Municipal sewer utilities must inspect buried pipes without sending people in. They need a wheeled pipe inspection crawler with a pan and roll zoom camera, a camera lift and a top light. It drives in from a manhole on a tether, holds the camera on the pipe's axis and sends live video. Inspectors also measure cracks from the picture.

Utilities buy by public tender and keep equipment for many years. The crawler must therefore run on the cable reels they already own, and their own workshops must be able to change wheels, camera and lift without opening the sealed body. With the lift off and smaller wheels fitted (ordered separately), the same crawler must inspect 150 mm pipes, with the camera at its front. It must turn on the spot on dry concrete. A dead crawler is pulled out by its tether.

The pipes are wet, gritty and greasy, and sometimes flooded.

The reel's tether ends in a six-way plug with a key and an M24 x 1 nut. Its cores are supply, return, a CAN pair and a video pair.

The maker is a mid-sized equipment builder with machining, sheet metal, welding and assembly. It has regular suppliers of castings, forgings, extrusions, plastic and rubber mouldings, gears, heat treatment, coatings and electronics.

| Item | Target or limit |
|---|---|
| Volume | 300 a year |
| Pipes with camera on axis | 400 to 700 mm bore |
| Smallest pipe, lift off | 150 mm bore |
| Mass, full outfit | 18 kg at most |
| Length, lift down, tether unplugged | 600 mm at most |
| Speed at rated load | 16 m/min |
| Pull on dry concrete | 100 N at least |
| Camera fully up from fully down | 10 s at most |
| Camera pan, roll | 135° each way, endless; 45°/s |
| Supply | 110 V DC at reel, 300 m tether, 14 ohm loop; 125 W at crawler |
| Haul on tether | 1,000 N |
| Sealing | IP68, 10 m of water |

# The design

## Two pipes, one body

The 150 mm pipe sets the body and the 400 to 700 mm pipes set the wheels. The body is 80 mm wide and 89 mm high with its lid. Three axles stand 98 mm apart.

For large pipes the outer axles carry 150 mm wheels. At that pitch a third pair would collide, so the middle wheels stay at 85 mm. They bear only on steps. The large tyres start 61 mm from the centre plane, 2 mm outboard of the middle wheels' faces, so that the two can overlap.

In a 150 mm pipe all six wheels are 85 mm. The axles then lie 13 mm below the pipe's centre, and the wheel nuts, which are coned for this, clear the wall by 1.9 mm.

On the large wheels the pipe's axis lies 111 mm above the axles in a 400 mm pipe and 268 mm in a 700 mm one. The lift must therefore rise 157 mm. When it is down, only 59 mm separate the lid from the camera's axis.

## Choices weighed

| Choice | Taken | Rejected, and why |
|---|---|---|
| Lift | Parallelogram, 225 mm arm, 5° to 70° | Telescopic mast: one stage with 157 mm of travel is over 157 mm tall when closed. Scissor: bars, drive and top plate would share the 37 mm under the camera's socket |
| Wheel drive | One motor a side, gears to all three axles | A motor per wheel: with its bevel pinion each motor is about 123 mm long, so three pairs need some 370 mm of a 270 mm bay |
| Link between axles | Spur gears | Chain: needs a tensioner inside a sealed bay 7 mm deep |
| Holding the lift | Single-start worm | Spur gears and brake: one more part to power, and to release on a dead crawler |

## Driving, turning and being hauled out

A skid turn cannot ask more of one side than its tyres can grip. At the 18 kg limit and a friction of 1.0 that is 88 N x 0.075 m = 6.6 N m. Each 35 W motor drives through a 51:1 gearhead and a 15:45 bevel pair, 153:1 in all. This gives 60 mN m x 153 x 0.63 = 5.8 N m rated and 7.7 N m peak, at 216°/s.

Three 44-tooth axle gears and two 55-tooth idlers share the torque on each side. The bevel pinions run in their own bearings, so the motors draw back without disturbing the mesh.

Each axle runs in a 6901 and a 6001 bearing, 16 mm apart. If two wheels catch during a 1,000 N haul, each takes 500 N about 80 mm from the centre plane. The outer bearing sees 500 x (80 − 27)/16 = 1.66 kN and the inner one 1.16 kN. A 400 mm pipe moves the contact out to 83 mm and adds 5 to 7%. The static ratings are 2.36 and 1.46 kN. The tether socket's thinnest ring, 18.6 mm outside and 16 mm inside, carries 1,000 N / 71 mm² = 14 MPa.

Relays open the motor windings of a dead crawler, so that hauling it drives no current through the boards.

## Raising 2 kg and keeping it level

The guide link keeps the carrier level, so the payload acts at the arm's length only. Camera and light, estimated at 2.1 kg, need 2.1 x 9.81 x 0.224 = 4.6 N m when down. Carrier, arm and link add an estimated 2.5 N m.

Two 90 N gas struts on a 31.5 mm lever give back 5.7 N m there. The drive's 9 N m would lift the load even with both struts flat. It is a 15 W motor with a 166:1 gearhead, a worm and a 24-tooth bronze wheel, 3,984:1 in all. A lead angle of 4.8° holds the arm without a brake while the worm's friction stays above 0.08. Vibration can undercut that, so creep is to be tested; if it shows, the motor needs a brake.

A disc-spring clutch slips at 13.5 N m. The worm then pushes 13.5/0.018 = 750 N into a bearing rated at 1.4 kN. A dead crawler with its lift up can still come out: a pipe edge folds the arm forward at about 70 N.

## A camera that fits two sockets

Carrier and nose have the same keyed 35 mm socket, so one camera serves both layouts. Roll runs on two 6804 bearings and passes its wires through a slip ring. Pan runs on two 6701 bearings, and a pin in a curved slot ends its travel to spare the wires.

Each axis has a 12 mm gearmotor and a further 2:1, which leaves 0.6 N m for roll and 0.5 N m for pan after an allowance for seal drag. The head is nearly balanced, so it needs little of this.

Two parallel lasers put a scale in the picture. The lens, each LED and each laser have windows of their own, which keeps stray light off the lens.

## Power, wires and water

At 125 W the tether delivers 91 V and 1.4 A. With both drives at their peak the crawler would draw 157 W, so the drive board caps the total at 125 W by slowing the wheels. A converter for 43 to 154 V makes 24 V in the body. Its 10 W of loss passes through a bracket to the right wall.

One unbroken 3 mm cable runs from the nose plug through a covered channel in the left rail into the hollow pivot shaft, where two O-rings grip its jacket. The channel may flood. Wires go on through the hollow upper pin to the carrier.

Body, lift and camera are filled with gas separately, and each has a pressure sensor. At each axle a lip seal faces the water and an O-ring holds the gas.

## What the main pieces are made of

| Pieces | Material | Process |
|---|---|---|
| Body shell, side covers, lift base, arm, carrier, light, fork, cheeks, head | aluminium 6061-T6 | milled; lamp bezels black anodised |
| Rims | aluminium 6061-T6 | turned, lobes milled |
| Axles | stainless steel 17-4 PH | turned and milled, hardened; running lands ground |
| Hubs, nuts, shafts, sockets, camera base | stainless steel 303 | turned and milled; running lands ground |
| Lid, rails, covers, latch, guide link | stainless steel 304 | laser cut; rails also milled, link bent |
| Axle gears, idlers | 16MnCr5 | hobbed, case-hardened, bore ground |
| Worm | 42CrMo4 | turned |
| Roll gear, pan idler | brass C360 | hobbed |
| Strut sleeves | phosphor bronze | turned |
| Coil saddles | phenolic laminate | milled |
| Tyres | rubber NR | compression moulded |
| Head gasket | silicone | laser cut |
| Boards | FR4 | etched, reflowed |

At 300 a year the shell is milled from solid. A casting would still need every bore and seal face machined, and its pores could leak gas. Milling asks for open pockets with round corners, and for all seats of one gear train to be bored in one set-up. The saddles are laminate because a metal ring would short the locating coil they hold.

The main bought parts are motors, bevel gears, worm wheel, bearings, seals, struts, converter, slip ring, contact inserts, optics, lamps and fasteners.

## Building and servicing it

1. Fit the driven axles and lower the pinion block with its motors into the bay.
2. Fit the other axles and the idlers, close the side covers and fit the hubs.
3. Fit boards and wiring, then the lid.
4. Build the lift with its light on the bench, plug it into the nose and fix it with four M5 screws.
5. Plug in the camera and latch it.
6. Fill with gas and test for leaks. Fit the middle wheels, then the large ones.

A large wheel comes off with one nut, the camera with one latch screw and the lift with four screws. A middle wheel also has one nut, but the two large wheels that overlap it must come off first. The body stays shut.

## Check against the brief

- **400 to 700 mm pipes:** met; the camera's axis moves from 111 to 302 mm above the axles, which covers 400 to about 765 mm.
- **150 mm pipe:** met in a clean, round pipe, with 1.9 mm to spare. Deposits or an oval pipe can use that up. The buyer must say how much of either to expect; more room needs shorter hubs, nuts and caps.
- **Mass:** 15 kg from module estimates. Added up piece by piece it comes nearer 16.4 kg, 1.6 kg under the limit. That is less than a tenth, so only weighing can show it. The two steel rails, about 0.6 kg each, are the first place to save.
- **Length:** met, 510 mm with the tether socket capped.
- **Speed:** 16.9 m/min on a flat floor and 16.7 m/min in a 700 mm pipe. In a 400 mm pipe the tyres roll on a radius of 71 mm, and a 53:1 gearhead would give only 15.5 m/min. The 51:1 gearhead gives 15.5 x 53/51 = 16.1 m/min. Half a millimetre of tyre squash would use up that 0.1 m/min, so the speed is to be measured there at full mass. If it falls short, the gearhead must be faster still. Missed on the small wheels, at about 9 m/min. They would need 28:1, too weak for turning on the large ones; a question to the buyer is whether 9 m/min will do there. If not, a gearing that serves both sets of wheels has to be worked out.
- **Pull:** the drive gives 2 x 5.8/0.075 = 155 N, but grip at 0.8 friction allows 118 N; to be tested.
- **Turning on the spot:** 6.6 N m is within the peak of 7.7 N m; to be tested.
- **Lift time:** met, 65° at 7.5°/s takes 8.7 s.
- **Pan and roll:** ranges met, with the pan's stop at about 137° and a slip ring for roll. 7,500 rpm / 1,000 = 7.5 rpm is just 45°/s; speed with cold seals to be tested. If it drops, the 500:1 gearheads must be faster.
- **Supply:** met by calculation; the converter's temperature is to be tested. The drives' peak would take 157 W, 32 W too much. The drive board therefore caps the 24 V supply at 4.8 A, which at the converter's 92% is 4.8 x 24/0.92 = 125 W. The wheels then slow down but keep their torque.
- **1,000 N haul:** met when two or more wheels share it evenly. Missed if one wheel takes it all, which overloads both its bearings: 1,000 x (83 − 27)/16 = 3.5 kN outside and 2.5 kN inside. It also bends the 12 mm axle with 1,000 N x 40 mm = 40 N m, or 236 MPa, about where soft 303 yields. The axles are therefore of hardened 17-4 PH stainless steel, which yields at about 1,000 MPa. No ball bearing of 3.5 kN fits inside the hub, so a wheel that runs rough after a haul must get new bearings, which opens the body. This stays open: either the buyer accepts that, or hub, side cover and body shell must grow round larger bearings.
- **IP68 at 10 m:** to be tested. The water presses with 1 bar and plain lip seals take about 0.5 bar, so the O-rings behind them must hold. The gas pressure has yet to be set.
- **Volume:** suits these processes; not costed.
- **Existing reels:** the socket has the M24 x 1 thread, a keyway and six pins; their order and the key's size must be asked of the buyer.
- **Cracks:** the lasers, 40 mm apart, give the scale; the smallest measurable width has to be worked out.
- **Long life in wet and grease:** not shown. The bare aluminium touches stainless steel and must be anodised. Natural rubber swells in grease, so the tyres need another rubber.

One more weak spot is a snagged tether, which can rear the nose on a floor with full grip. The tether socket therefore sits below the tail camera, 69 mm above the floor; in the camera's place it would pull at 101 mm. Even at full grip the nose stays down if the centre of gravity lies over 69 mm ahead of the rear axle, which weighing must confirm. Until then safety here rests on a sensor: the controller cuts forward drive at 10° of tilt.

The model below has no faster gearing for the small wheels and no larger wheel bearings. Its aluminium is still bare but for the lamp bezels, and its tyres are still natural rubber. These two changes and the buyer's answers on small-wheel speed, room in the 150 mm pipe, wheel bearings and the reel's plug hold up its release.

design.py (build123d, millimetres) builds the pieces and their assembly, and ends with product, the parts list, where each made piece names the folder of its shop programs. Part 1 of 4:

FILE: design.py
"""Six-wheel pipe inspection crawler with a camera lift, a pan and roll camera and a top light."""

from functools import cache
from math import acos, asin, atan2, cos, degrees, hypot, pi, radians, sin, sqrt, tan

from build123d import *


# ---- Body: x forward from the middle axle, y to the left, z up from the axles
TYRE_R, SMALL_TYRE_R = 75, 42.5
AXLE_PITCH = 98
BODY_REAR, BODY_FRONT, BODY_BOTTOM, BODY_TOP, BODY_HALF = -158, 148, -37, 49, 40
BODY_RAMP = 14
LID_T = 3.04
BAY_REAR, BAY_FRONT, BAY_HALF, BAY_FLOOR, BAY_R = -144, 126, 23, -30, 8.5
GEAR_BAY_X, GEAR_BAY_BOTTOM, GEAR_BAY_TOP, GEAR_BAY_R = 122.5, -24, 36.5, 10
WALL_Y, COVER_Y, COVER_X = 30, 37, 137  # floor of the gear bay, seat and half length of the side cover
CORD, CORD_GROOVE_W, CORD_GROOVE_DEPTH, CORD_OFFSET = 2, 2.7, 1.5, 2.6
COVER_SCREW_X, COVER_SCREW_EDGE = (-131, -79, -26, 26, 79, 131), 4.5
LID_SCREW_X, LID_SCREW_Y = (-150, -96, -42, 12, 66, 120), 32
BASE_SCREW_X, BASE_SCREW_Y = (-64, 139), 30.5
NOSE_Z, TETHER_Z, REAR_EYE_Z = 23, -6, 26  # a snagged tether pulls low, so that it hardly rears the nose
BODY_VALVE = (18, 15)

# ---- Wheel drive: a station's z runs outboard from the centre plane
GEAR_MODULE, AXLE_TEETH, IDLER_TEETH, GEAR_W = 1, 44, 55, 6
PINION_TEETH, CROWN_TEETH, BEVEL_FACE, BEVEL_SHIFT = 15, 45, 7, 0.3
BACKLASH = 0.1  # of a module
IDLER_Z = sqrt(((AXLE_TEETH + IDLER_TEETH) * GEAR_MODULE / 2) ** 2 - (AXLE_PITCH / 2) ** 2)
GEAR_Y = WALL_Y + 0.5
AXLE_D, GEAR_SEAT_D, AXLE_INNER, AXLE_END = 12, 14, 24, 65
DRIVE_AXLE_INNER, CROWN_Y = 9, 11.5
WHEEL_BEARING_Y, WHEEL_BEARING_W = 39, 8  # the outer bearing, 16 mm from the inner one
SHOULDER_Y = WHEEL_BEARING_Y - 0.1  # leaves the axle its end float
KEY_W, KEY_L, KEY_DEPTH, KEY_RISE = 4, 10, 2.5, 1.8  # DIN 6885 A, 4 x 4
GEAR_KEY_Y, HUB_KEY_Y, CROWN_KEY_Y = 33.6, 59.4, 17.8
BOSS_D, BOSS_END, IDLER_BOSS_END, IDLER_PIN_Y, IDLER_PIN_L = 33, 54, 45.5, 24, 20
MOTOR_Y, MOTOR_X, MOTOR_D, DRIVE_MOTOR_L, MOTOR_PCD = 11.25, 43, 22, 84, 17
BRACKET_T, BRACKET_TOP, BRACKET_SCREW_Z, BOARD_SCREW_Y = 8, 23, 17, 8
PINION_REAR, PINION_FRONT, PINION_SPAN = MOTOR_X + BRACKET_T, 73, 20  # faces of the pinion block, and the length over its bearings
PINION_FLANGE_D, BRACKET_TIE_Z, BRACKET_DOWEL = 21, 16, (14, 15.5)
BRIDGE_X, BRIDGE_BOTTOM, SADDLE_X = (-41, -33), 12.5, (-62, -113)
CONVERTER_X, CONVERTER_SIZE, GAP_PAD_T = -87, (23, 39, 7.2), 1
CONVERTER_PIN_Y, CONVERTER_PIN_PITCH, CONVERTER_HOLE_D = 19, 5.4, 1.75
CONVERTER_PINS = [[(CONVERTER_X + (k - 1.5) * CONVERTER_PIN_PITCH, s * CONVERTER_PIN_Y) for k in range(4)] for s in (-1, 1)]  # input row, output row
SINK_X, SINK_SCREW_X, SINK_SCREW_Z, SINK_EDGE, SINK_T, SINK_FOOT = (-99, -70), (-89, -81.5, -74), 14.5, 20, 5, 10
HUB_Y, LOBE_END, HUB_FLOOR, HUB_END, HUB_D, CAP_D = 41, 46, 66.5, 67.2, 38, 24  # on the small wheels, hubs, nuts and caps clear the wall of a 150 mm pipe
LOBE_FLAT, LOBE_R, WHEEL_RING_Y, NUT_THREAD = 20, 15, 60, 30
CAP_Y, HUB_BOSS_D = 63, 16.5  # the cap's ring-shaped seat round the axle's end
NUT_D, NUT_FLATS, NUT_SHOULDER = 43, 41, 64
SMALL_WHEEL_END, SMALL_RIM_R, SMALL_CROWN = 59, 28, 46
RIM_BACK, TYRE_BACK, TYRE_CROWN, RIM_FACE = 55.5, 61, 66, 103
RIM_INNER_R, RIM_OUTER_R = 62, 47
DISH_R, RIM_WALL_R, RIM_HOLLOW_R, RIM_HOLLOW_END = 34, 42.5, 56.5, 80
LUGS, SMALL_LUGS = 12, 14
PRESS = 0.03  # interference of ground press fits
IDLER_SEAT, IDLER_PILOT = 7.99, 8.03  # for 8 m6 dowels: tight in the shell, sliding in the cover
BEARING_SEAT, WHEEL_SEAT = 23.99, 27.99  # M7, for 6901 and 6802, and for 6001 bearings
ROLL_SEAT, PINION_SEAT, PAN_SEAT = 31.99, 18.99, 17.99  # M7, for 6804, 6800 and 6701 bearings
RUNNING_GLAND, PIN_GLAND_D = 2.6, 15  # a 1.5 cord's bore over its running shaft, and the bore for 12 x 1.8 rings
SLIP = 0.04  # play of the sliding fits

# ---- Plug-in face shared by the nose, the carrier, the lift plug and the camera
SOCKET_D, SOCKET_DEPTH, LATCH_PIN_DEPTH = 35, 18, 4.5
GUIDE_DEPTH, SOCKET_SEAL_D, SPIGOT_NOSE_D, SPIGOT_KEY_DEPTH = 9.5, 30, 21, 6
SPIGOT_RING_DEPTH = GUIDE_DEPTH + 1 + CORD_GROOVE_W / 2
INSERT_D, INSERT_L, INSERT_FLANGE_D, INSERT_FLANGE_T, CONTACT_R = 16, 6, 18, 1.5, 4
SOCKET_FLOOR, KEYWAY_DEPTH = SOCKET_DEPTH + INSERT_FLANGE_T, GUIDE_DEPTH - 0.5
INSERT_GAP = 0.5  # between the faces of mated inserts, so that a spigot seats on its shoulder alone
PLUG_DEPTH = SOCKET_DEPTH - INSERT_GAP
NOTCH_W, NOTCH_DEPTH, NOTCH_R = 2.5, 2.2, 7.7  # clocks an insert by its rib
TETHER_THREAD, TETHER_FLOOR, TETHER_END = 24, 11, 19

# ---- Lift base: z up from the lid
PIVOT = (-150, 36)
LINK_OFFSET = (63, -21)
LIFT_L, LIFT_ANGLE, LIFT_STROKE = 225, 70, 65
ARM_ANGLE = 66  # the long faces of arm and link
TRAY_HALF, TRAY_T, TRAY_PAD = 35, 6, 15
TRAY_REAR, HEEL_L, OVERTRAVEL = -181, 8, 1  # the heel stops the arm so many degrees past its top
RAIL_T, RAIL_COVER_T = 7.94, 1.21
BLOCK_FRONT, BLOCK_BOTTOM, BLOCK_TOP = 174, -48, 22
PLUG_Z = NOSE_Z - BODY_TOP - LID_T
PLUG_SHANK_D, PLUG_FLOAT, PLUG_SCREW_AT = 24, 0.7, 6
CHANNEL_X, CHANNEL_Z, CHANNEL_W, CHANNEL_DEPTH, WAY_D = 165, 11, 5, 5, 7
TRAY_SCREW_X, BLOCK_SCREWS = (-176, -154, -110, -45, 20, 85), ((157, 3), (160, -42))
STRUT_FOOT, STRUT_Y, STRUT_SLEEVE_L = (-123.5, 17.5), 29, 8.2
RAIL_Y = TRAY_HALF + RAIL_T
LINK_FOOT = (PIVOT[0] + LINK_OFFSET[0], PIVOT[1] + LINK_OFFSET[1])

# ---- Arm and link: x along them from the lower pivot, z toward the back
ARM_HALF, ARM_BACK, ARM_FACE, ARM_SHOULDER, BARREL_R = 23, 42, 4, 205, 28
ARM_TIP = (LIFT_L * cos(radians(LIFT_ANGLE - ARM_ANGLE)), LIFT_L * sin(radians(LIFT_ANGLE - ARM_ANGLE)))
TONGUE_HALF, TONGUE_R, TONGUE_PLAY, TONGUE_GLAND = 8, 11.5, 0.3, 2.6
POCKET_FROM, POCKET_STEP, POCKET_TO, POCKET_HALF, POCKET_R = -10.5, 120, 195, 13, 6
POCKET_FLOOR, BOARD_FLOOR, CHAMBER_D = 8, 12.5, 41
THIN_CORD, THIN_GROOVE_W, THIN_GROOVE_DEPTH, THIN_OFFSET = 1.5, 2, 1.15, 2.2
SHEET_T = 2.28
ARM_SCREW_X, ARM_SCREW_Y = tuple(range(-21, 200, 44)), 19.3
FLANGE_T, FLANGE_BOSS_END, FLANGE_SPIGOT = 2.5, 34.5, 19
SHAFT_FLATS, SHAFT_FLATS_L, SHAFT_END, GLAND_D, GLAND_FLOOR, GLAND_FROM, CABLE_D, BOOT_L = 10, 7.4, 37.5, 8, 18.5, 26, 3, 10
CLUTCH_SEAT_D, CLUTCH_FLATS, CLUTCH_D, CLUTCH_RELIEF_D, CLUTCH_WASHER_T, CLUTCH_SPRING_H = 18, 15.5, 28, 24, 3, 2.2
CLUTCH_COLLAR_END, CLUTCH_FLATS_END, CLUTCH_THREAD_L, CLUTCH_PITCH, CLUTCH_NUT_W = 8, -3.5, 10, 1.5, 6
CLUTCH_BORE = (CLUTCH_SEAT_D + 0.1, CLUTCH_FLATS + 0.1)
STRUT_HEAD = (89, 36)
WORM_MODULE, WORM_D, WORM_HALF, WHEEL_TEETH, WHEEL_W, WHEEL_FACE, WHEEL_D = 1.5, 18, 9, 24, 8, 12, 40
WORM_Z = (WORM_D + WORM_MODULE * WHEEL_TEETH) / 2
LEAD_ANGLE = degrees(atan2(WORM_MODULE, WORM_D - 2 * WORM_MODULE))  # at the wheel's throat
WORM_LEAD = round(pi * WORM_MODULE, 3)
WORM_ROOT_R, WORM_TIP_R, WORM_ROOT_W = WORM_D / 2 - 1.2 * WORM_MODULE, WORM_D / 2 + WORM_MODULE, 1.05
WORM_TAIL, WORM_SHOULDER, WORM_NOSE, THRUST_D, THRUST_W = -20.8, -12, 25.5, 17, 9
MOUNT_X, LIFT_MOTOR_L, WIRE_WINDOW_ANGLE = 20, 72, 55
LINK_HALF, LINK_WEB, LINK_TOP, LINK_WEB_FROM, LINK_WEB_TO = 24.1, 9, 29, 44, 194
LINK_BEND_R, EAR_R, PIN_D = 2.5, 8, 8
LINK_PIN_HALF = 26.6

# ---- Carrier: from the arm's upper pivot
CARRIER_REAR, CARRIER_FRONT, CARRIER_BOTTOM, CARRIER_TOP = -15, 83, -19, 35
CAMERA_Z, POST_X, LATCH_SCREW_X, CARRIER_VALVE, ACCESSORY_HOLE = 3, 21, 54, (30, 3), (74, 23)
UPPER_PIN_D, UPPER_PIN_HALF, CARRIER_COVER_T = 12, 16, SHEET_T
JUNCTION, JUNCTION_FLOOR, POST_HOLE_DEPTH = (20, 54, -7, 22, 6), -11, 18  # the chamber where the leads of lift, camera and light meet
CARRIER_COVER_SCREWS = ((-4, 14.5), (20, 26), (50, 27), (59, 7), (45, -12.5), (9, -12.8))
POST_H, POST_D = 19, 28
POST_SPIGOT_D, POST_BORE, POST_RING_D = 10, 8, 23.5

# ---- Light: from the top of its post
LIGHT_REAR, LIGHT_FRONT, LIGHT_HALF, LIGHT_H, LIGHT_LID_T = -88, 26, 34, 30, 4
LIGHT_POCKET = (-69, 7, -24, 24, 6)
LIGHT_FLOOR, LAMP_Z, LAMP_PITCH = 9, 18, 18
BEZEL_T, BEZEL_H, BEZEL_SCREW_Y = 8, 18, 29.5
GLASS_D, GLASS_T, GLASS_SEAT, LAMP_D, LAMP_L = 14, 2, 3.2, 10, 10

# ---- Camera: x forward from the carrier's face
COLLAR_FROM, COLLAR_D, FORK_FROM, CHEEK_FROM, CROTCH_X, PAN_X = 3, 58, 22, 36, 71, 117
FORK_H, FORK_HALF, FORK_GAP, TIP_R, CHEEK_T, CHEEK_BEVEL, FORK_BEVEL = 33, 38, 25.5, 24, 4, 2.5, 5
CAVITY_D, CAVITY_END, PILOT_END, RADIAL_SCREW_X, ROLL_RING_X = 56, 68.5, 34, 26.3, 18.2
ROLL_LAND_D, ROLL_LAND_END, ROLL_SHOULDER, ROLL_LEAD_IN = 25, 5.5, 8.5, 25  # the lip seal's land, and the angle of the cone that opens its lip
FORK_MOUTH_D, FORK_MOUTH_END = 57.2, 28.6  # wide enough for the O-ring to pass the screw holes untouched
CHEEK_CAP_X, CHEEK_CAP_D, CHEEK_CAP_DEEP = 83, 41, 4.7
FINE_MODULE, FINE_PINION, FINE_IDLER, FINE_GEAR, FINE_W = 0.5, 24, 76, 48, 3
PAN_IDLER_X = PAN_X - (FINE_IDLER + FINE_GEAR) * FINE_MODULE / 2
PAN_MOTOR_X = PAN_IDLER_X - (FINE_IDLER + FINE_PINION) * FINE_MODULE / 2
ROLL_MOTOR_R = (FINE_GEAR + FINE_PINION) * FINE_MODULE / 2
TRAIN_FLOOR, PAN_PAD, MICRO_EAR, PINION_BORE = 32, 33, 9.5, (3.04, 2.54)
TRAIN = ((PAN_MOTOR_X, 0, 13), (PAN_IDLER_X, 0, 20), (PAN_X, 0, 13), (PAN_IDLER_X, 0, 20))
PAN_RANGE, PAN_STOP_R, PAN_SLOT_DEPTH = 135, 19.5, 2
FINE_CORD, FINE_GROOVE_W, FINE_GROOVE_DEPTH, FINE_OFFSET = 1, 1.4, 0.75, 1.7
CHEEK_SCREWS = [(x, s * z) for x, z in ((42, 11), (64, 26), (107, 21)) for s in (-1, 1)]

# ---- Head: from the pan axis
HEAD_HALF, HEAD_R, HEAD_SEAM, HEAD_FRONT, HEAD_CORNER = 25, 28, 23, 40, 10
HEAD_POCKET, HEAD_BOARD_X, HEAD_GASKET_T, HEAD_GASKET_GAP = (-18, 18, -22, 22, 5.8), 27.5, 0.5, 0.4  # the board's screws press the gasket by a fifth
ZOOM_BODY, ZOOM_REAR, ZOOM_SHOULDER, ZOOM_L, ZOOM_BARREL_D = (-17.5, 14.5, -21, 21, 4), -25, 15, 58, 20  # a 10x block of 32 x 42 x 58 mm
NECK_D, NECK_FLOOR, NECK_END, JOURNAL_SCREW_Y, LASER_D, LASER_L = 10, 18.7, 20.3, 22.3, 3.3, 7
DIMPLE = 1.3  # depth of the seat for a cone-point set screw
WINDOW_D, WINDOW_SEAT, WINDOW_SEAL_D, WINDOW_RING_D, WINDOW_THREAD_L = 28, 5.5, 24.5, 32, 3.4
LED_AT, COLLIMATOR_D, COLLIMATOR_L, LED_WINDOW_D, LASER_Z, LASER_WINDOW_D, PORT_SEAT = (14, 18), 7.5, 7.5, 10, 20, 5, 4
LED_SPOTS = [(a * LED_AT[0], b * LED_AT[1]) for a in (-1, 1) for b in (-1, 1)]
LASER_SPOTS = [(0, s * LASER_Z) for s in (-1, 1)]
HEAD_SCREW_AT, HEAD_BOARD_SCREW_AT, ZOOM_SCREW_Z = (21, 24), (7.5, 19), 13

# ---- Boards: outline (x0, x1, y0, y1, corner radius) and screw holes
BOARD_T, SPACER_H, LONG_SPACER_H, GROMMET_L, CLIP_WALL = 1.6, 3, 6, 3, 0.6
PINION_X = (PINION_REAR + PINION_FRONT) / 2
DRIVE_BOARD = (-45, 112, -22, 22, 2), [(x, s * BOARD_SCREW_Y) for x in (BRIDGE_X[0], PINION_X) for s in (-1, 1)]
POWER_BOARD = (-128, -58, -22, 22, 2), [(x, s * BOARD_SCREW_Y) for x in SADDLE_X for s in (-1, 1)]
LIFT_BOARD = (116, 186, -12, 12, 2), [(126, -7.5), (176, 7.5)]
LIGHT_BOARD = (-59, -9, -22, 22, 2), [(-55, -18), (-13, 18)]
CAMERA_BOARD_D, CAMERA_BOARD_HOLES = 54, [(-21, 9), (21, 9)]
JUNCTION_BOARD = (23, 51, -19, 4, 2), [(27, -15), (47, 0)]
HEAD_BOARD = (-17.5, 17.5, -21.5, 21.5, 3.5), [(s * HEAD_BOARD_SCREW_AT[0], s * HEAD_BOARD_SCREW_AT[1]) for s in (-1, 1)]

# ---- Pins of the plugs
TETHER_VOLTS = 110  # at the reel; 300 m of 0.75 mm2, 14 ohm there and back, leave 91 V at 125 W
CAN = ["CANH", "CANL"]
BUS_VIDEO, LINE_VIDEO, REAR_VIDEO, ZOOM_VIDEO = ([f"{name}_VIDEO+", f"{name}_VIDEO-"] for name in ("BUS", "LINE", "REAR", "ZOOM"))
TETHER_PINS = [f"+{TETHER_VOLTS}V", "RETURN", *CAN, *LINE_VIDEO]
BUS_PINS, NOSE_PINS = ([supply, "GND", *CAN, *BUS_VIDEO] for supply in ("+24V", "+24V_FUSED"))
LINK_PINS = ["+24V", "+24V", "GND", "GND", "REAR_5V", "REAR_RELAY", *CAN, *BUS_VIDEO]
REAR_CAMERA_PINS, COIL_PINS = ["REAR_5V", "GND", *REAR_VIDEO], ["COIL+", "COIL-"]
FRONT_LAMP_PINS, REAR_LAMP_PINS = ([f"{name}_{(k + 1) // 2}" for k in range(2 * lamps)] for name, lamps in (("FRONT", 3), ("BACK", 2)))
HEAD_PINS = ["+12V", "GND", *ZOOM_VIDEO, "ZOOM", "LEDS", "LASERS"]

PITCH = {2: 0.4, 2.5: 0.45, 3: 0.5, 4: 0.7, 5: 0.8, 6: 1}  # ISO 261 coarse threads
RIGHT, LEFT = SIDES = (-1, 1)
X, Y, Z = Vector(1, 0, 0), Vector(0, 1, 0), Vector(0, 0, 1)
CUT, KEEP = Mode.SUBTRACT, Mode.INTERSECT


# ---------------------------------------------------------------- Places


def seat(point, out, across=None):
    """A place whose z axis points along out."""
    return Plane(point, x_dir=across or (Y if abs(out.X) else X), z_dir=out).location


def meshed(phase, teeth, toward, other_teeth):
    """The angle of a gear's first tooth, when it meshes with a gear whose first tooth stands at phase."""
    return (toward + 180 + 180 / other_teeth + (toward - phase) * teeth / other_teeth) % (360 / other_teeth)


def gear_train(side):
    """Axles and idlers of one side, from the rear to the front."""
    centres = [(AXLE_PITCH * (1 - k / 2), IDLER_Z * (k % 2), (AXLE_TEETH, IDLER_TEETH)[k % 2]) for k in range(5)]
    phases = [0]
    for (x0, z0, teeth), (x1, z1, other) in zip(centres, centres[1:]):
        phases.append(meshed(phases[-1], teeth, degrees(atan2(-side * (z1 - z0), x1 - x0)), other))
    return [seat((x, 0, z), Y * side) * Rot(Z=phase) for (x, z, _), phase in zip(centres, phases)][::-1]


def brushless_pins(name):
    return [*(f"{name}_{phase}" for phase in "UVW"), "+5V", "GND", *(f"{name}_HALL_{phase}" for phase in "UVW")]


def motor_pins(name):
    return [f"{name}+", f"{name}-", "+3V3", "GND", f"{name}_A", f"{name}_B"]


def up(places, height):
    return [place * Pos(Z=height) for place in places]


def both_sides(points, y):
    return [seat((x, side * y, z), Y * side) for side in SIDES for x, z in points]


BODY = Pos(0, 0, TYRE_R)
BASE = BODY * Pos(0, 0, BODY_TOP + LID_T)
ARM = BASE * Pos(PIVOT[0], 0, PIVOT[1]) * Rot(Y=-ARM_ANGLE)
LINK = BASE * Pos(LINK_FOOT[0], 0, LINK_FOOT[1]) * Rot(Y=-ARM_ANGLE)
CARRIER = Pos((ARM * Pos(ARM_TIP[0], 0, ARM_TIP[1])).position)
LIGHT = CARRIER * Pos(POST_X, 0, CARRIER_TOP + POST_H)
CAMERA = CARRIER * Pos(CARRIER_FRONT, 0, CAMERA_Z)
HEAD = CAMERA * Pos(PAN_X, 0, 0)

STATIONS = [place for side in SIDES for place in gear_train(side)[::2]]
IDLERS = [place for side in SIDES for place in gear_train(side)[1::2]]
DRIVEN, MIDDLE = STATIONS[2::3], STATIONS[1::3]
TRAILING = [place for k, place in enumerate(STATIONS) if k % 3 != 2]
OUTER = [place for k, place in enumerate(STATIONS) if k % 3 != 1]
MOTORS = [seat((MOTOR_X, side * MOTOR_Y, 0), X, Y * side) for side in SIDES]
MOTOR_SCREWS = [Pos(0, s * MOTOR_PCD / 2, BRACKET_T) for s in (-1, 1)]
COVER_SCREWS = both_sides(
    [(x, z) for x in COVER_SCREW_X for z in (BODY_BOTTOM + COVER_SCREW_EDGE, BODY_TOP - COVER_SCREW_EDGE)]
    + [(s * COVER_SCREW_X[-1], (BODY_BOTTOM + BODY_TOP) / 2) for s in (-1, 1)], BODY_HALF)
BRACKET_SCREWS = both_sides([(x, s * BRACKET_SCREW_Z) for x in (PINION_X, *SADDLE_X) for s in (-1, 1)] + [(x, BRACKET_SCREW_Z) for x in BRIDGE_X], WALL_Y)
SINK_SCREWS = [seat((x, -WALL_Y, SINK_SCREW_Z), -Y) for x in SINK_SCREW_X]
PINIONS = [seat((PINION_FRONT, side * MOTOR_Y, 0), X, Y * side) for side in SIDES]
BRACKET_TIES = [seat((PINION_REAR, 0, s * BRACKET_TIE_Z), X) for s in (-1, 1)]
BRACKET_DOWELS = [seat((PINION_REAR, s * BRACKET_DOWEL[0], s * BRACKET_DOWEL[1]), X) for s in (-1, 1)]
LID_SCREWS = [Pos(x, side * LID_SCREW_Y, BODY_TOP + LID_T) for x in LID_SCREW_X for side in SIDES]
BASE_SCREWS = [Pos(x, side * BASE_SCREW_Y) for x in BASE_SCREW_X for side in SIDES]
NOSE = seat((BODY_FRONT, 0, NOSE_Z), X)
NOSE_LOCK = Pos(BODY_FRONT - LATCH_PIN_DEPTH, 0, BODY_TOP)  # its screw is run down into the latch hole of a camera in the nose
SPIGOT_KEY = seat((SOCKET_D / 2, 0, -SPIGOT_KEY_DEPTH), X)
TETHER = seat((BODY_REAR, 0, TETHER_Z), -X)
REAR_EYE = seat((BODY_REAR, 0, REAR_EYE_Z), -X)
BODY_VALVE_SEAT = seat((BODY_REAR, *BODY_VALVE), -X)

RAIL_HOLES = [(x, TRAY_T / 2) for x in TRAY_SCREW_X] + list(BLOCK_SCREWS)
PLUG_SCREW = seat((BODY_FRONT + PLUG_SCREW_AT, 0, BLOCK_BOTTOM), -Z)
SHAFT = seat((PIVOT[0], 0, PIVOT[1]), Y)
FLANGES = [seat((0, 0, 0), Y * side, Z) for side in SIDES]
FLANGE_SCREWS = [Pos(u, s * abs(u), ARM_HALF + FLANGE_T) for u in (21.5, -17) for s in (-1, 1)]
ARM_SCREWS = [Pos(x, side * ARM_SCREW_Y, ARM_BACK + SHEET_T) for x in ARM_SCREW_X for side in SIDES]
WORM = seat((0, 0, WORM_Z), X, Z)
WIRE_WINDOW = Rot(Z=-WIRE_WINDOW_ANGLE) * seat((8.5, 0, 12), X)
PIN_WINDOW = seat((-UPPER_PIN_D / 2, 0, 0), -X)
PIN_DIMPLE = seat((0, -(UPPER_PIN_D - SLIP) / 2, 0), -Y)
WORM_SCREW = seat((6.2, 0, 15), X)
THRUST = seat((-BARREL_R, 0, WORM_Z), -X)
THRUST_SCREWS = [Pos(s * 13.3, 0, 0) for s in (-1, 1)]
LIFT_MOTOR = seat((MOUNT_X + BRACKET_T, 0, WORM_Z), -X)
MOUNT_SCREWS = [Pos(MOUNT_X + BRACKET_T / 2, side * 7.5, 37) for side in SIDES]
LINK_EYES = both_sides([(0, 0), ARM_TIP], 0)
STRUT_LOW = (BASE * Pos(STRUT_FOOT[0], 0, STRUT_FOOT[1])).position
STRUT_HIGH = (ARM * Pos(STRUT_HEAD[0], 0, STRUT_HEAD[1])).position
STRUT_WAY = (STRUT_HIGH - STRUT_LOW).normalized()

CARRIER_SOCKET = seat((CARRIER_FRONT, 0, CAMERA_Z), X)
CARRIER_VALVE_SEAT = both_sides([CARRIER_VALVE], ARM_HALF)[0]
CARRIER_COVER = seat((0, ARM_HALF - CARRIER_COVER_T, 0), Y)
CARRIER_SCREWS = [seat((x, ARM_HALF, z), Y) for x, z in CARRIER_COVER_SCREWS]
POST_SCREWS = [Pos(0, side * 8) for side in SIDES]
LIGHT_LID_SCREWS = [Pos(x, side * 29.5, LIGHT_H + LIGHT_LID_T) for x in (-71, -31, 9) for side in SIDES]
BEZELS = [seat((LIGHT_FRONT - BEZEL_T, 0, LAMP_Z), X), seat((LIGHT_REAR + BEZEL_T, 0, LAMP_Z), -X)]
BEZEL_SCREWS = [Pos(s * BEZEL_SCREW_Y, 0, BEZEL_T) for s in (-1, 1)]
BEZEL_EYES = [Pos(k * LAMP_PITCH, 0, 0) for k in (-1, 1, 0)]
LIGHT_EYES = [bezel * eye for bezel in BEZELS for eye in BEZEL_EYES]
LIGHT_VALVE_SEAT = seat((-50, -LIGHT_HALF, 22), -Y)

ROLL = seat((0, 0, 0), X)
RADIAL_SCREWS = [seat((RADIAL_SCREW_X, 0, s * FORK_H), Z * s) for s in (-1, 1)]
CAMERA_VALVE_SEAT = Pos(62, -12, FORK_H)
MICRO_MOTORS = [seat((PILOT_END, 0, -ROLL_MOTOR_R), -X), seat((PAN_MOTOR_X, -TRAIN_FLOOR - 1, 0), -Y, Z)]
MICRO_SCREWS = [MICRO_MOTORS[0] * Pos(s * MICRO_EAR, 0, -1) * Rot(X=180) for s in (-1, 1)]
MICRO_SCREWS += [MICRO_MOTORS[1] * Pos(s * MICRO_EAR, 0, 0) for s in (-1, 1)]
PAN_IDLER_PHASE = meshed(0, FINE_GEAR, 180, FINE_IDLER)
PAN_IDLER = seat((PAN_IDLER_X, 0, 0), -Y) * Rot(Z=PAN_IDLER_PHASE)
MICRO_SHAFTS = [MICRO_MOTORS[0] * Rot(Z=180 / FINE_PINION), MICRO_MOTORS[1] * Rot(Z=meshed(PAN_IDLER_PHASE, FINE_IDLER, 180, FINE_PINION))]
PAN_STOP = seat((PAN_X + PAN_STOP_R, FORK_HALF, 0), Y)
JOURNALS = both_sides([(0, 0)], 0)
JOURNAL_DIMPLES = [seat((0, side * 6, JOURNAL_SCREW_Y), Y * side) for side in SIDES]
HEAD_SCREWS = [seat((HEAD_SEAM + 6, a * HEAD_SCREW_AT[0], b * HEAD_SCREW_AT[1]), X) for a in SIDES for b in (-1, 1)]
ZOOM_SCREWS = [seat((-HEAD_R, 0, s * ZOOM_SCREW_Z), -X) for s in (-1, 1)]
HEAD_FACE = seat((HEAD_FRONT, 0, 0), X)
LED_PORTS, LASER_PORTS = ([HEAD_FACE * Pos(spot) for spot in spots] for spots in (LED_SPOTS, LASER_SPOTS))
HEAD_BOARD_SCREWS = [seat((HEAD_BOARD_X - BOARD_T, y, z), -X) for y, z in HEAD_BOARD[1]]

DECK = BODY * Pos(Z=BRACKET_TOP + SPACER_H)
LIFT_DECK = ARM * Pos(Z=BOARD_FLOOR + SPACER_H)
LIGHT_DECK = LIGHT * Pos(Z=LIGHT_FLOOR + SPACER_H)
JUNCTION_DECK = CARRIER * seat((0, JUNCTION_FLOOR + SPACER_H, 0), Y)
CAMERA_DECK = CAMERA * ROLL * Pos(Z=PILOT_END + LONG_SPACER_H)
HEAD_DECK = HEAD * ROLL * Pos(Z=HEAD_BOARD_X - BOARD_T)
BOARD_POSTS = [deck * Pos(hole) for deck, board in ((DECK, DRIVE_BOARD), (DECK, POWER_BOARD), (LIFT_DECK, LIFT_BOARD), (LIGHT_DECK, LIGHT_BOARD), (JUNCTION_DECK, JUNCTION_BOARD))
               for hole in board[1]]
CAMERA_POSTS = [CAMERA_DECK * Pos(hole) for hole in CAMERA_BOARD_HOLES]


# ---------------------------------------------------------------- Sketches and features


def joined(runs):
    """A face bounded by runs of one point (a corner), two (a line) or three (an arc), with lines between them."""
    edges = []
    for run, following in zip(runs, runs[1:] + runs[:1]):
        if len(run) > 1:
            edges.append((Edge.make_three_point_arc if len(run) == 3 else Edge.make_line)(*run))
        if (Vector(following[0]) - Vector(run[-1])).length > 1e-6:
            edges.append(Edge.make_line(run[-1], following[0]))
    face = Face(Wire(edges))
    return face if face.normal_at().Z > 0 else -face


def outline(*corners):
    """A face through corners (u, v) or (u, v, r): r rounds the corner, a negative r chamfers it."""
    points, runs = [Vector(corner[:2]) for corner in corners], []
    for k, (point, corner) in enumerate(zip(points, corners)):
        r = corner[2] if len(corner) > 2 else 0
        back, ahead = (points[k - 1] - point).normalized(), (points[(k + 1) % len(points)] - point).normalized()
        if r > 0:
            half = acos(back.dot(ahead)) / 2
            runs.append([point + back * (r / tan(half)), point + (back + ahead).normalized() * (r / sin(half) - r), point + ahead * (r / tan(half))])
        else:
            runs.append([point - back * r, point - ahead * r] if r else [point])
    return joined(runs)


def rect(u0, u1, v0, v1, r=0, grow=0):
    u0, u1, v0, v1, r = u0 - grow, u1 + grow, v0 - grow, v1 + grow, r + grow
    return outline((u0, v0, r), (u1, v0, r), (u1, v1, r), (u0, v1, r))


def polar(r, angle, u=0, v=0):
    return (u + r * cos(angle), v + r * sin(angle))


def disc(u, v, r):
    return Pos(u, v) * Face(Wire.make_circle(r))


def belt(*circles, grow=0):
    """The face inside a belt laid anticlockwise round circles (u, v, r)."""
    leaves = [atan2(b[1] - a[1], b[0] - a[0]) - acos((a[2] - b[2]) / hypot(b[0] - a[0], b[1] - a[1])) for a, b in zip(circles, circles[1:] + circles[:1])]
    return joined([[polar(r + grow, leaves[k - 1] + part * ((leaves[k] - leaves[k - 1]) % (2 * pi)), u, v) for part in (0, 0.5, 1)] for k, (u, v, r) in enumerate(circles)])


def two_flats(d, across):
    """A round with two flats."""
    end = asin(across / d)
    return joined([[polar(d / 2, middle + k * end) for k in (-1, 0, 1)] for middle in (0, pi)])


def one_flat(d, across):
    """A round with a flat toward +u."""
    start = acos((across - d / 2) / (d / 2))
    return joined([[polar(d / 2, angle) for angle in (start, pi, -start)]])


def arc_slot(r, width, half_angle):
    """A slot with round ends, bent about the origin to both sides of +u."""
    a, w = radians(half_angle), width / 2
    upper, lower = ([polar(w, s * a + start + k * pi / 2, *polar(r, s * a)) for k in range(3)] for s, start in ((1, 0), (-1, pi)))
    return joined([[polar(r + w, k * a) for k in (-1, 0, 1)], upper, [polar(r - w, k * a) for k in (1, 0, -1)], lower])


def hexagon(across):
    return outline(*[polar(across / sqrt(3), k * pi / 3) for k in range(6)])


def lobes(grow=0):
    """The three-lobed drive between hub and wheel."""
    return outline(*[(*polar(2 * (LOBE_FLAT + grow), radians(60 + 120 * k)), LOBE_R + grow) for k in range(3)])


def flank(module, teeth, shift=0):
    """Radius and half angle of a 20 degree involute tooth at its root, at the start and middle of its flank, and at its tip."""
    pitch_r, pressure = module * teeth / 2, radians(20)
    base_r, root_r, tip_r = pitch_r * cos(pressure), pitch_r + module * (shift - 1.25), pitch_r + module * (shift + 1)
    half = (pi / 2 + 2 * shift * tan(pressure) - BACKLASH) / teeth + tan(pressure) - pressure
    start_r = max(base_r, root_r + 0.3 * module)
    rolled = [(r, acos(min(base_r / r, 1))) for r in (root_r, start_r, (start_r + tip_r) / 2, tip_r)]
    return [(r, half - tan(angle) + angle) for r, angle in rolled]


def toothed(module, teeth):
    """A spur gear's outline, first tooth toward +u."""
    root, *side = flank(module, teeth)
    runs = []
    for k in range(teeth):
        middle = 2 * pi * k / teeth
        runs += [[polar(root[0], middle - root[1])], [polar(r, middle - half) for r, half in side]]
        runs += [[polar(r, middle + half) for r, half in side[::-1]], [polar(root[0], middle + root[1])]]
    return joined(runs)


def along_x(face, x0, x1, mode=Mode.ADD):
    """Extrudes a face drawn in (y, z)."""
    return extrude(Plane.YZ.offset(x0) * face, x1 - x0, dir=X, mode=mode)


def along_y(face, y0, y1, mode=Mode.ADD):
    """Extrudes a face drawn in (x, z)."""
    return extrude(Plane.XZ.offset(-y0) * face, y1 - y0, dir=Y, mode=mode)


def along_z(face, z0, z1, mode=Mode.ADD):
    """Extrudes a face drawn in (x, y)."""
    return extrude(Plane.XY.offset(z0) * face, z1 - z0, dir=Z, mode=mode)


def turned(*corners, mode=Mode.ADD):
    """Revolves a profile of (radius, z) corners about z."""
    return revolve(Plane.XZ * outline(*corners), Axis.Z, mode=mode)


def ring(inner_d, outer_d, z0, z1, mode=Mode.ADD):
    return turned((inner_d / 2, z0), (outer_d / 2, z0), (outer_d / 2, z1), (inner_d / 2, z1), mode=mode)


def holes(places, *steps, below=0):
    """Stepped holes that start below each place. A step is (diameter, depth) or (diameter, depth, chamfer at its mouth)."""
    corners, top = [(0, -below)], -below
    for d, depth, *lead_in in steps:
        corners += [(d / 2 + lead_in[0], top), (d / 2, top - lead_in[0])] if lead_in else [(d / 2, top)]
        top = -below - depth
        corners.append((d / 2, top))
    cutter = turned(*corners, (0, top), mode=Mode.PRIVATE)
    with Locations(places):
        add(cutter, mode=CUT)


def tapped(places, d, engaged, below=0):
    """Blind threads for screws that go in by engaged, with room for the tap's lead."""
    holes(places, (d, engaged + 1.6 * PITCH[d]), (d - PITCH[d], engaged + 3.2 * PITCH[d]), below=below)


def countersunk(places, d, depth):
    """Clearance holes for ISO 10642 heads."""
    clear = {2: 2.2, 2.5: 2.7, 3: 3.4, 4: 4.5, 5: 5.5}[d]
    holes(places, (clear, depth, (2.24 * d - clear) / 2))


def groove(path, offset, width):
    """The face of a cord's groove; path gives the sealed opening, grown by its argument."""
    return path(offset + width / 2) - path(offset - width / 2)


def dimple(place):
    holes(place, (1, DIMPLE, DIMPLE - 0.5))


def notch(r, width):
    """A keyway toward +u whose round end is centred at r."""
    return belt((r - 3, 0, width / 2), (r, 0, width / 2))


def insert_notch(place):
    extrude(place * notch(NOTCH_R, NOTCH_W), -NOTCH_DEPTH, mode=CUT)


def socket_bore(place, depth):
    """The guide bore takes key and latch, and its keyway lets the air out; the O-ring meets only the narrower bore, for the last 2 mm."""
    holes(place, (SOCKET_D, GUIDE_DEPTH, 0.6), (SOCKET_SEAL_D, SOCKET_FLOOR, 0.8), (INSERT_D, depth))
    extrude(place * notch(SOCKET_D / 2 + 1.5, 4.1), -KEYWAY_DEPTH, mode=CUT)
    insert_notch(place * Pos(Z=-SOCKET_FLOOR))


def valve_port(place, depth):
    holes(place, (6, 7.5), (5, depth))


def bay(grow=0):
    return rect(BAY_REAR, BAY_FRONT, -BAY_HALF, BAY_HALF, BAY_R, grow)


def gear_bay(grow=0):
    return rect(-GEAR_BAY_X, GEAR_BAY_X, GEAR_BAY_BOTTOM, GEAR_BAY_TOP, GEAR_BAY_R, grow)


def arm_pocket(grow=0):
    return rect(POCKET_FROM, POCKET_TO, -POCKET_HALF, POCKET_HALF, POCKET_R, grow)


def thrust_face(grow=0):
    return rect(-17, 17, -11, 11, 8, grow)


def carrier_opening(grow=0):
    x0, x1, z0, z1, r = JUNCTION
    return belt((0, 0, 8.5), (x1 - r, z0 + r, r), (x1 - r, z1 - r, r), (x0 + r, z1 - r, r), grow=grow)


def post_groove(x):
    return disc(x, 0, (POST_RING_D + THIN_GROOVE_W) / 2) - disc(x, 0, (POST_RING_D - THIN_GROOVE_W) / 2)


def light_pocket(grow=0):
    return rect(*LIGHT_POCKET, grow)


def train_pocket(grow=0):
    return belt(*TRAIN, grow=grow)


def head_pocket(grow=0):
    return rect(*HEAD_POCKET, grow)


# ---------------------------------------------------------------- Body


def body_plan():
    return rect(BODY_REAR, BODY_FRONT, -BODY_HALF, BODY_HALF, -2)


def make_body_shell():
    with BuildPart() as shell:
        along_z(body_plan(), BODY_BOTTOM, BODY_TOP)
        ramps = outline((BODY_REAR, BODY_BOTTOM, -BODY_RAMP), (BODY_FRONT, BODY_BOTTOM, -BODY_RAMP), (BODY_FRONT, BODY_TOP), (BODY_REAR, BODY_TOP))
        along_y(ramps, -BODY_HALF, BODY_HALF, KEEP)
        along_z(bay(), BAY_FLOOR, BODY_TOP, CUT)
        along_z(groove(bay, CORD_OFFSET, CORD_GROOVE_W), BODY_TOP - CORD_GROOVE_DEPTH, BODY_TOP, CUT)
        for side in SIDES:
            along_y(rect(-COVER_X - 0.2, COVER_X + 0.2, BODY_BOTTOM, BODY_TOP), side * COVER_Y, side * BODY_HALF, CUT)
            along_y(gear_bay(), side * WALL_Y, side * COVER_Y, CUT)
            along_y(groove(gear_bay, CORD_OFFSET, CORD_GROOVE_W), side * (COVER_Y - CORD_GROOVE_DEPTH), side * COVER_Y, CUT)
        wall = WALL_Y - BAY_HALF
        holes(up(STATIONS, WALL_Y), (BEARING_SEAT, WALL_Y - AXLE_INNER, 0.4), (20, wall))
        holes(up(IDLERS, WALL_Y), (IDLER_SEAT, 5.4, 0.3), (7.8, wall))
        countersunk(BRACKET_SCREWS + SINK_SCREWS, 3, wall)
        tapped(COVER_SCREWS, 3, 5, below=BODY_HALF - COVER_Y)
        tapped(LID_SCREWS, 3, 5, below=LID_T)
        tapped(up(BASE_SCREWS, BODY_TOP), 5, 7)
        socket_bore(NOSE, BODY_FRONT - BAY_FRONT)
        holes(NOSE_LOCK, (4, BODY_TOP - NOSE_Z))
        tail = BAY_REAR - BODY_REAR
        holes(TETHER, (24, 1.15), (20, tail))  # M20 x 1
        holes(REAR_EYE, (18, 5), (17, 7), (GLASS_D + 0.2, 7 + GLASS_SEAT), (LAMP_D, tail))  # M18 x 1
        valve_port(BODY_VALVE_SEAT, tail + 3)
    return shell.part


def make_lid():
    with BuildPart() as lid:
        along_z(body_plan(), 0, LID_T)
        countersunk(up(LID_SCREWS, -BODY_TOP), 3, LID_T)
        holes(up(BASE_SCREWS, LID_T), (5.5, LID_T))
        holes(NOSE_LOCK * Pos(Z=LID_T - BODY_TOP), (4.5, LID_T))
    return lid.part


def make_side_cover():
    """Carries the outer axle bearings; the idler pins locate it. At each axle a lip seal faces the water and an O-ring holds the fill gas, with grease between them."""
    with BuildPart() as cover:
        along_y(rect(-COVER_X, COVER_X, BODY_BOTTOM, BODY_TOP, 1), COVER_Y, BODY_HALF)
        for k in (-1, 0, 1):
            along_y(disc(k * AXLE_PITCH, 0, BOSS_D / 2), BODY_HALF, BOSS_END)
        for k in (-1, 1):
            along_y(disc(k * AXLE_PITCH / 2, IDLER_Z, 6), BODY_HALF, IDLER_BOSS_END)
        inside = [place * Rot(X=180) for place in up(gear_train(LEFT), COVER_Y)]
        seat_depth = WHEEL_BEARING_Y + WHEEL_BEARING_W - COVER_Y
        holes(inside[::2], (WHEEL_SEAT, seat_depth, 0.4), (23, seat_depth + 0.2))
        holes(up(STATIONS[3:], BOSS_END), (22, 4, 0.4), (AXLE_D + RUNNING_GLAND, 4 + THIN_GROOVE_W), (AXLE_D + 0.3, 7))
        holes(inside[1::2], (IDLER_PILOT, IDLER_PIN_Y + IDLER_PIN_L + 0.2 - COVER_Y, 0.3))
        countersunk(COVER_SCREWS[len(COVER_SCREWS) // 2:], 3, BODY_HALF - COVER_Y)
    return cover.part


def cross_plate(thickness):
    along_x(rect(-BAY_HALF + SLIP, BAY_HALF - SLIP, BAY_FLOOR, BRACKET_TOP, -1), -thickness / 2, thickness / 2)
    tapped(both_sides([(0, -BRACKET_SCREW_Z), (0, BRACKET_SCREW_Z)], BAY_HALF), 3, 7)
    tapped([Pos(0, side * BOARD_SCREW_Y, BRACKET_TOP) for side in SIDES], 2.5, 5.4)


def motor_seat(place):
    holes(place * Pos(Z=BRACKET_T), (10, BRACKET_T, 0.3))
    holes([place * screw for screw in MOTOR_SCREWS], (5, 3), (2.7, BRACKET_T))


def make_pinion_block():
    """Each bevel pinion runs in two flanged 6800 bearings in one through bore, so that its motor gives torque only."""
    here = Pos(X=-PINION_X)
    length, behind = PINION_FRONT - PINION_REAR, Rot(X=180)
    with BuildPart() as block:
        cross_plate(length)
        holes([here * place for place in PINIONS], (PINION_FLANGE_D + 0.4, 1), (PINION_SEAT, length))
        holes([here * place * behind for place in up(PINIONS, -length)], (PINION_FLANGE_D + 0.4, length - PINION_SPAN + 1))
        holes([here * place for place in up(BRACKET_TIES, length)], (8, 4), (4.5, length))
        holes([here * place * behind for place in BRACKET_DOWELS], (3.03, 4.5, 0.3), (2.8, 5.7))
    return block.part


def make_motor_bracket():
    """Two screws under the lid free it; the motors then draw back out of their pinions, whose mesh stays set."""
    with BuildPart() as bracket:
        along_x(rect(-BAY_HALF + 0.5, BAY_HALF - 0.5, -BRACKET_TIE_Z - 5, BRACKET_TIE_Z + 5, 3), MOTOR_X, PINION_REAR)
        for motor in MOTORS:
            motor_seat(motor)
        holes(BRACKET_TIES, (4, BRACKET_T))
        holes(BRACKET_DOWELS, (2.98, BRACKET_T, 0.3))
    return bracket.part


def make_board_bridge():
    """Carries the rear of the drive board over the motors."""
    with BuildPart() as bridge:
        along_z(rect(BRIDGE_X[0] - 4, BRIDGE_X[1] + 4, -BAY_HALF + SLIP, BAY_HALF - SLIP, 1), BRIDGE_BOTTOM, BRACKET_TOP)
        tapped(both_sides([(x, BRACKET_SCREW_Z) for x in BRIDGE_X], BAY_HALF), 3, 7)
        tapped([Pos(BRIDGE_X[0], side * BOARD_SCREW_Y, BRACKET_TOP) for side in SIDES], 2.5, 5.4)
    return bridge.part


def make_saddle():
    """Carries the power board and the locating coil; of laminate, so that it is no shorted turn."""
    with BuildPart() as saddle:
        cross_plate(BRACKET_T)
        holes(seat((BRACKET_T / 2, 0, 0), X), (MOTOR_D + 0.2, BRACKET_T, 0.8))
    return saddle.part


def make_heat_bracket():
    """Takes the converter's loss through a gap pad to the right wall, on heat paste: 1.5 K/W in all. It stops short of the left wall, so that it closes no turn round the locating coil."""
    top, foot = BRACKET_TOP + SPACER_H - CONVERTER_SIZE[2] - GAP_PAD_T, SINK_FOOT - BAY_HALF
    with BuildPart() as bracket:
        along_x(outline((-BAY_HALF, top - SINK_FOOT), (foot, top - SINK_FOOT), (foot, top - SINK_T), (SINK_EDGE, top - SINK_T), (SINK_EDGE, top), (-BAY_HALF, top)), *SINK_X)
        tapped(SINK_SCREWS, 3, 7, below=WALL_Y - BAY_HALF)
    return bracket.part


def make_tether_socket():
    """M20 x 1 into the shell. The tether's plug finds the keyway before the pins, and its nut screws onto the M24 x 1 nose, which takes the pull."""
    r, mouth_r = TETHER_THREAD / 2, INSERT_FLANGE_D / 2 + 0.25
    with BuildPart() as socket:
        turned((8, -11), (10, -11, -0.7), (10, -4), (9.3, -4), (9.3, -2), (10, -2), (10, 0), (15, 0), (15, 5, -0.5), (r - 0.7, 5), (r - 0.7, 8),
               (r, 8), (r, TETHER_END, -0.7), (mouth_r, TETHER_END), (mouth_r, TETHER_FLOOR), (8, TETHER_FLOOR))
        along_z(rect(-16, 16, -13.5, 13.5), -11, TETHER_END, KEEP)
        along_z(notch(mouth_r, NOTCH_W), TETHER_FLOOR, TETHER_END, CUT)
        insert_notch(Pos(Z=TETHER_FLOOR))
    return socket.part


def make_tether_cap():
    """Screws a rubber disc down on the socket's mouth; the neck of its knob takes a lanyard."""
    r = TETHER_THREAD / 2
    with BuildPart() as cap:
        turned((r, 0), (13.9, 0, -0.8), (13.9, 16, -1.5), (7, 16), (7, 19), (9, 19), (9, 28, -1.5), (0, 28), (0, 13), (r - 0.5, 13), (r - 0.5, 10), (r, 10))  # M24 x 1
    return cap.part


def make_rear_bezel():
    with BuildPart() as bezel:
        turned((5, -7), (8, -7), (8, -4), (9, -4, -0.6), (9, 1, -0.6), (5, 1, -0.5))  # M18 x 1
        holes([Pos(s * 7, 0, 1) for s in (-1, 1)], (1.5, 2))
    return bezel.part


# ---------------------------------------------------------------- Axles and wheels


def key_face(z, length):
    return belt((0, z - (length - KEY_W) / 2, KEY_W / 2), (0, z + (length - KEY_W) / 2, KEY_W / 2))


def key_seat(d, z, length):
    along_x(key_face(z, length), d / 2 - KEY_DEPTH, d, CUT)


def hard_keyway(d):
    """The keyway of a hardened gear: a little deeper, with round corners."""
    return rect(0, d / 2 + KEY_RISE + 0.3, -KEY_W / 2, KEY_W / 2, 0.6)

def keyed_bore(d, z0, z1):
    ring(0, d, z0, z1, CUT)
    along_z(hard_keyway(d), z0, z1, CUT)


def axle_from(inner_end):
    r, seat_r, end_r = AXLE_D / 2, (GEAR_SEAT_D + PRESS) / 2, (AXLE_D - SLIP) / 2
    turned((0, inner_end), (r, inner_end, -0.5), (r, WALL_Y), (7.8, WALL_Y), (7.8, GEAR_Y), (seat_r, GEAR_Y), (seat_r, SHOULDER_Y, -0.3), (r, SHOULDER_Y),
           (r, BOSS_END + 0.3), (end_r, BOSS_END + 0.5), (end_r, AXLE_END, -0.5), (0, AXLE_END))
    tapped(Pos(Z=AXLE_END), 5, 8.5)
    key_seat(GEAR_SEAT_D, GEAR_KEY_Y, 6)
    key_seat(AXLE_D, HUB_KEY_Y, KEY_L)


def make_axle():
    with BuildPart() as axle:
        axle_from(AXLE_INNER)
    return axle.part


def make_drive_axle():
    with BuildPart() as axle:
        axle_from(DRIVE_AXLE_INNER)
        key_seat(AXLE_D, CROWN_KEY_Y, KEY_L)
        ring(11.5, 13, CROWN_Y - 1.1, CROWN_Y, CUT)  # DIN 471 groove
    return axle.part


def make_axle_gear():
    with BuildPart() as gear:
        along_z(toothed(GEAR_MODULE, AXLE_TEETH), 0, GEAR_W)
        keyed_bore(GEAR_SEAT_D, 0, GEAR_W)
    return gear.part


def make_idler_gear():
    with BuildPart() as gear:
        along_z(toothed(GEAR_MODULE, IDLER_TEETH), 0, GEAR_W)
        holes(Pos(Z=GEAR_W), (12, GEAR_W, 0.4))
    return gear.part


def make_hub():
    """Quick-change hub: its skirt shields and retains the lip seal, its lobes drive the wheel, its nose takes the wheel nut. The cap's seat opens into the keyway, which lets the air out."""
    r, nose_r, barrel_end, relief_end = (HUB_D - 0.1) / 2, NUT_THREAD / 2, SMALL_WHEEL_END - 0.4, WHEEL_RING_Y + 1
    with BuildPart() as hub:
        along_z(lobes(), HUB_Y, LOBE_END)
        turned((0, LOBE_END), (r, LOBE_END), (r, barrel_end, -0.8), (nose_r - 0.8, barrel_end), (nose_r - 0.8, relief_end), (nose_r, relief_end), (nose_r, HUB_END, -0.7), (0, HUB_END))  # M30 x 1
        holes(seat((0, 0, HUB_Y), -Z), (BOSS_D + 1.4, BOSS_END + 0.5 - HUB_Y), (AXLE_D, AXLE_END - HUB_Y, 0.4))
        holes(Pos(Z=HUB_END), (CAP_D, HUB_END - HUB_FLOOR, 0.5), (7.5, HUB_END - HUB_FLOOR + 0.75), (5.2, HUB_END - AXLE_END))
        ring(HUB_BOSS_D, CAP_D, CAP_Y, HUB_FLOOR, CUT)
        along_z(belt((4.5, 0, KEY_W / 2), (AXLE_D / 2 + KEY_RISE, 0, KEY_W / 2)), BOSS_END, AXLE_END, CUT)
    return hub.part


def make_wheel_nut():
    """Run on by its knurl and tightened to 30 N m with a 41 mm socket, it clamps the rim on the lobes' face with 5 kN. The wheel ring keeps grit out of its thread."""
    r, mouth_r, mouth_end = NUT_THREAD / 2, NUT_THREAD / 2 + 0.4, WHEEL_RING_Y + 1.2
    with BuildPart() as nut:
        turned((mouth_r, SMALL_WHEEL_END, -0.4), (NUT_D / 2, SMALL_WHEEL_END, -0.3), (NUT_D / 2, NUT_SHOULDER), (r + 0.6, HUB_END), (r, HUB_END), (r, mouth_end), (mouth_r, mouth_end))  # M30 x 1
        along_z(hexagon(NUT_FLATS), SMALL_WHEEL_END, HUB_END, KEEP)
    return nut.part


def make_hub_cap():
    """Pushed in on an O-ring; a blade in the outer groove lifts it off the hub screw."""
    r, sunk, top = (CAP_D - 0.1) / 2, HUB_END - CAP_Y, 7.6
    with BuildPart() as cap:
        turned((9, 0), (r, 0, -0.3), (r, 5.7), (5.5, top), (0, top), (0, 6.4), (4, 6.4), (9, sunk))
        ring(CAP_D - 2 * THIN_GROOVE_DEPTH, CAP_D, 1, 1 + THIN_GROOVE_W, CUT)
        ring(CAP_D - 2, CAP_D, sunk, sunk + 0.9, CUT)
        holes(Pos(Z=top), (8, 0.4, 0.3))
    return cap.part


def hub_seat():
    along_z(lobes(0.1), HUB_Y, LOBE_END, CUT)
    holes(seat((0, 0, LOBE_END), -Z), (HUB_D, SMALL_WHEEL_END - LOBE_END, 0.6))


TYRE_SEAT = ((RIM_INNER_R, TYRE_BACK), (RIM_INNER_R, 80, 50), (RIM_OUTER_R, RIM_FACE - 1.5))


def make_large_rim():
    """Its dish leaves 12.5 to 16 mm round the wheel nut, for fingers and socket."""
    with BuildPart() as rim:
        turned((0, HUB_Y), (29, HUB_Y, -0.5), (29, 52, 2), (RIM_WALL_R - 2, RIM_BACK), (RIM_HOLLOW_R + 1.5, RIM_BACK), *TYRE_SEAT, (RIM_OUTER_R, RIM_FACE, -0.5),
               (RIM_OUTER_R - 5, RIM_FACE, 1), (DISH_R + 3.5, 65, 8), (DISH_R, SMALL_WHEEL_END, 2), (0, SMALL_WHEEL_END))
        ring(2 * RIM_WALL_R, 2 * RIM_HOLLOW_R, HUB_Y, RIM_HOLLOW_END, CUT)
        hub_seat()
    return rim.part


def make_small_rim():
    with BuildPart() as rim:
        turned((0, HUB_Y), (SMALL_RIM_R, HUB_Y, -0.5), (SMALL_RIM_R, SMALL_WHEEL_END - 3, -0.5), (22, SMALL_WHEEL_END - 3), (22, SMALL_WHEEL_END, -0.5), (0, SMALL_WHEEL_END))
        hub_seat()
    return rim.part


def lug(root, width, back, shoulder, tip):
    """A tread block that narrows toward the wheel's face, so that it leaves a two-part mould."""
    along_x(outline((-width / 2, back), (width / 2, back), (width / 2, shoulder), (0, tip, width / 8), (-width / 2, shoulder)), root, TYRE_R + 1)


@cache
def large_tread():
    """The large tyre's outside: a rounded crown with long and short blocks, and dimpled knobs on the shoulder."""
    with BuildPart() as long_block:
        lug(45, 21, TYRE_BACK, 72, 101)
    with BuildPart() as short_block:
        lug(45, 9, TYRE_BACK, TYRE_CROWN + 1, 80)
        along_z(belt((55, 0, 4), (61, 0, 8)), 75, RIM_FACE)
        along_z(disc(60.5, 0, 3.5), 75, RIM_FACE, CUT)
    with BuildPart() as tread:
        with PolarLocations(0, LUGS):
            add(long_block.part)
        with PolarLocations(0, LUGS, 180 / LUGS):
            add(short_block.part)
        turned((0, TYRE_BACK), (TYRE_R, TYRE_BACK, -2), (TYRE_R, 83, 42), (55, RIM_FACE - 0.5), (0, RIM_FACE - 0.5), mode=KEEP)
        turned((0, TYRE_BACK), (TYRE_R - 5, TYRE_BACK), (TYRE_R - 5, 80, 36), (RIM_OUTER_R + 2, RIM_FACE - 1.5), (0, RIM_FACE - 1.5))
    return tread.part


def large_tyre_room():
    with BuildPart() as room:
        turned((0, TYRE_BACK), *TYRE_SEAT, (0, RIM_FACE - 1.5))
    return room.part


def make_large_tyre():
    with BuildPart() as tyre:
        add(large_tread())
        add(large_tyre_room(), mode=CUT)
    return tyre.part
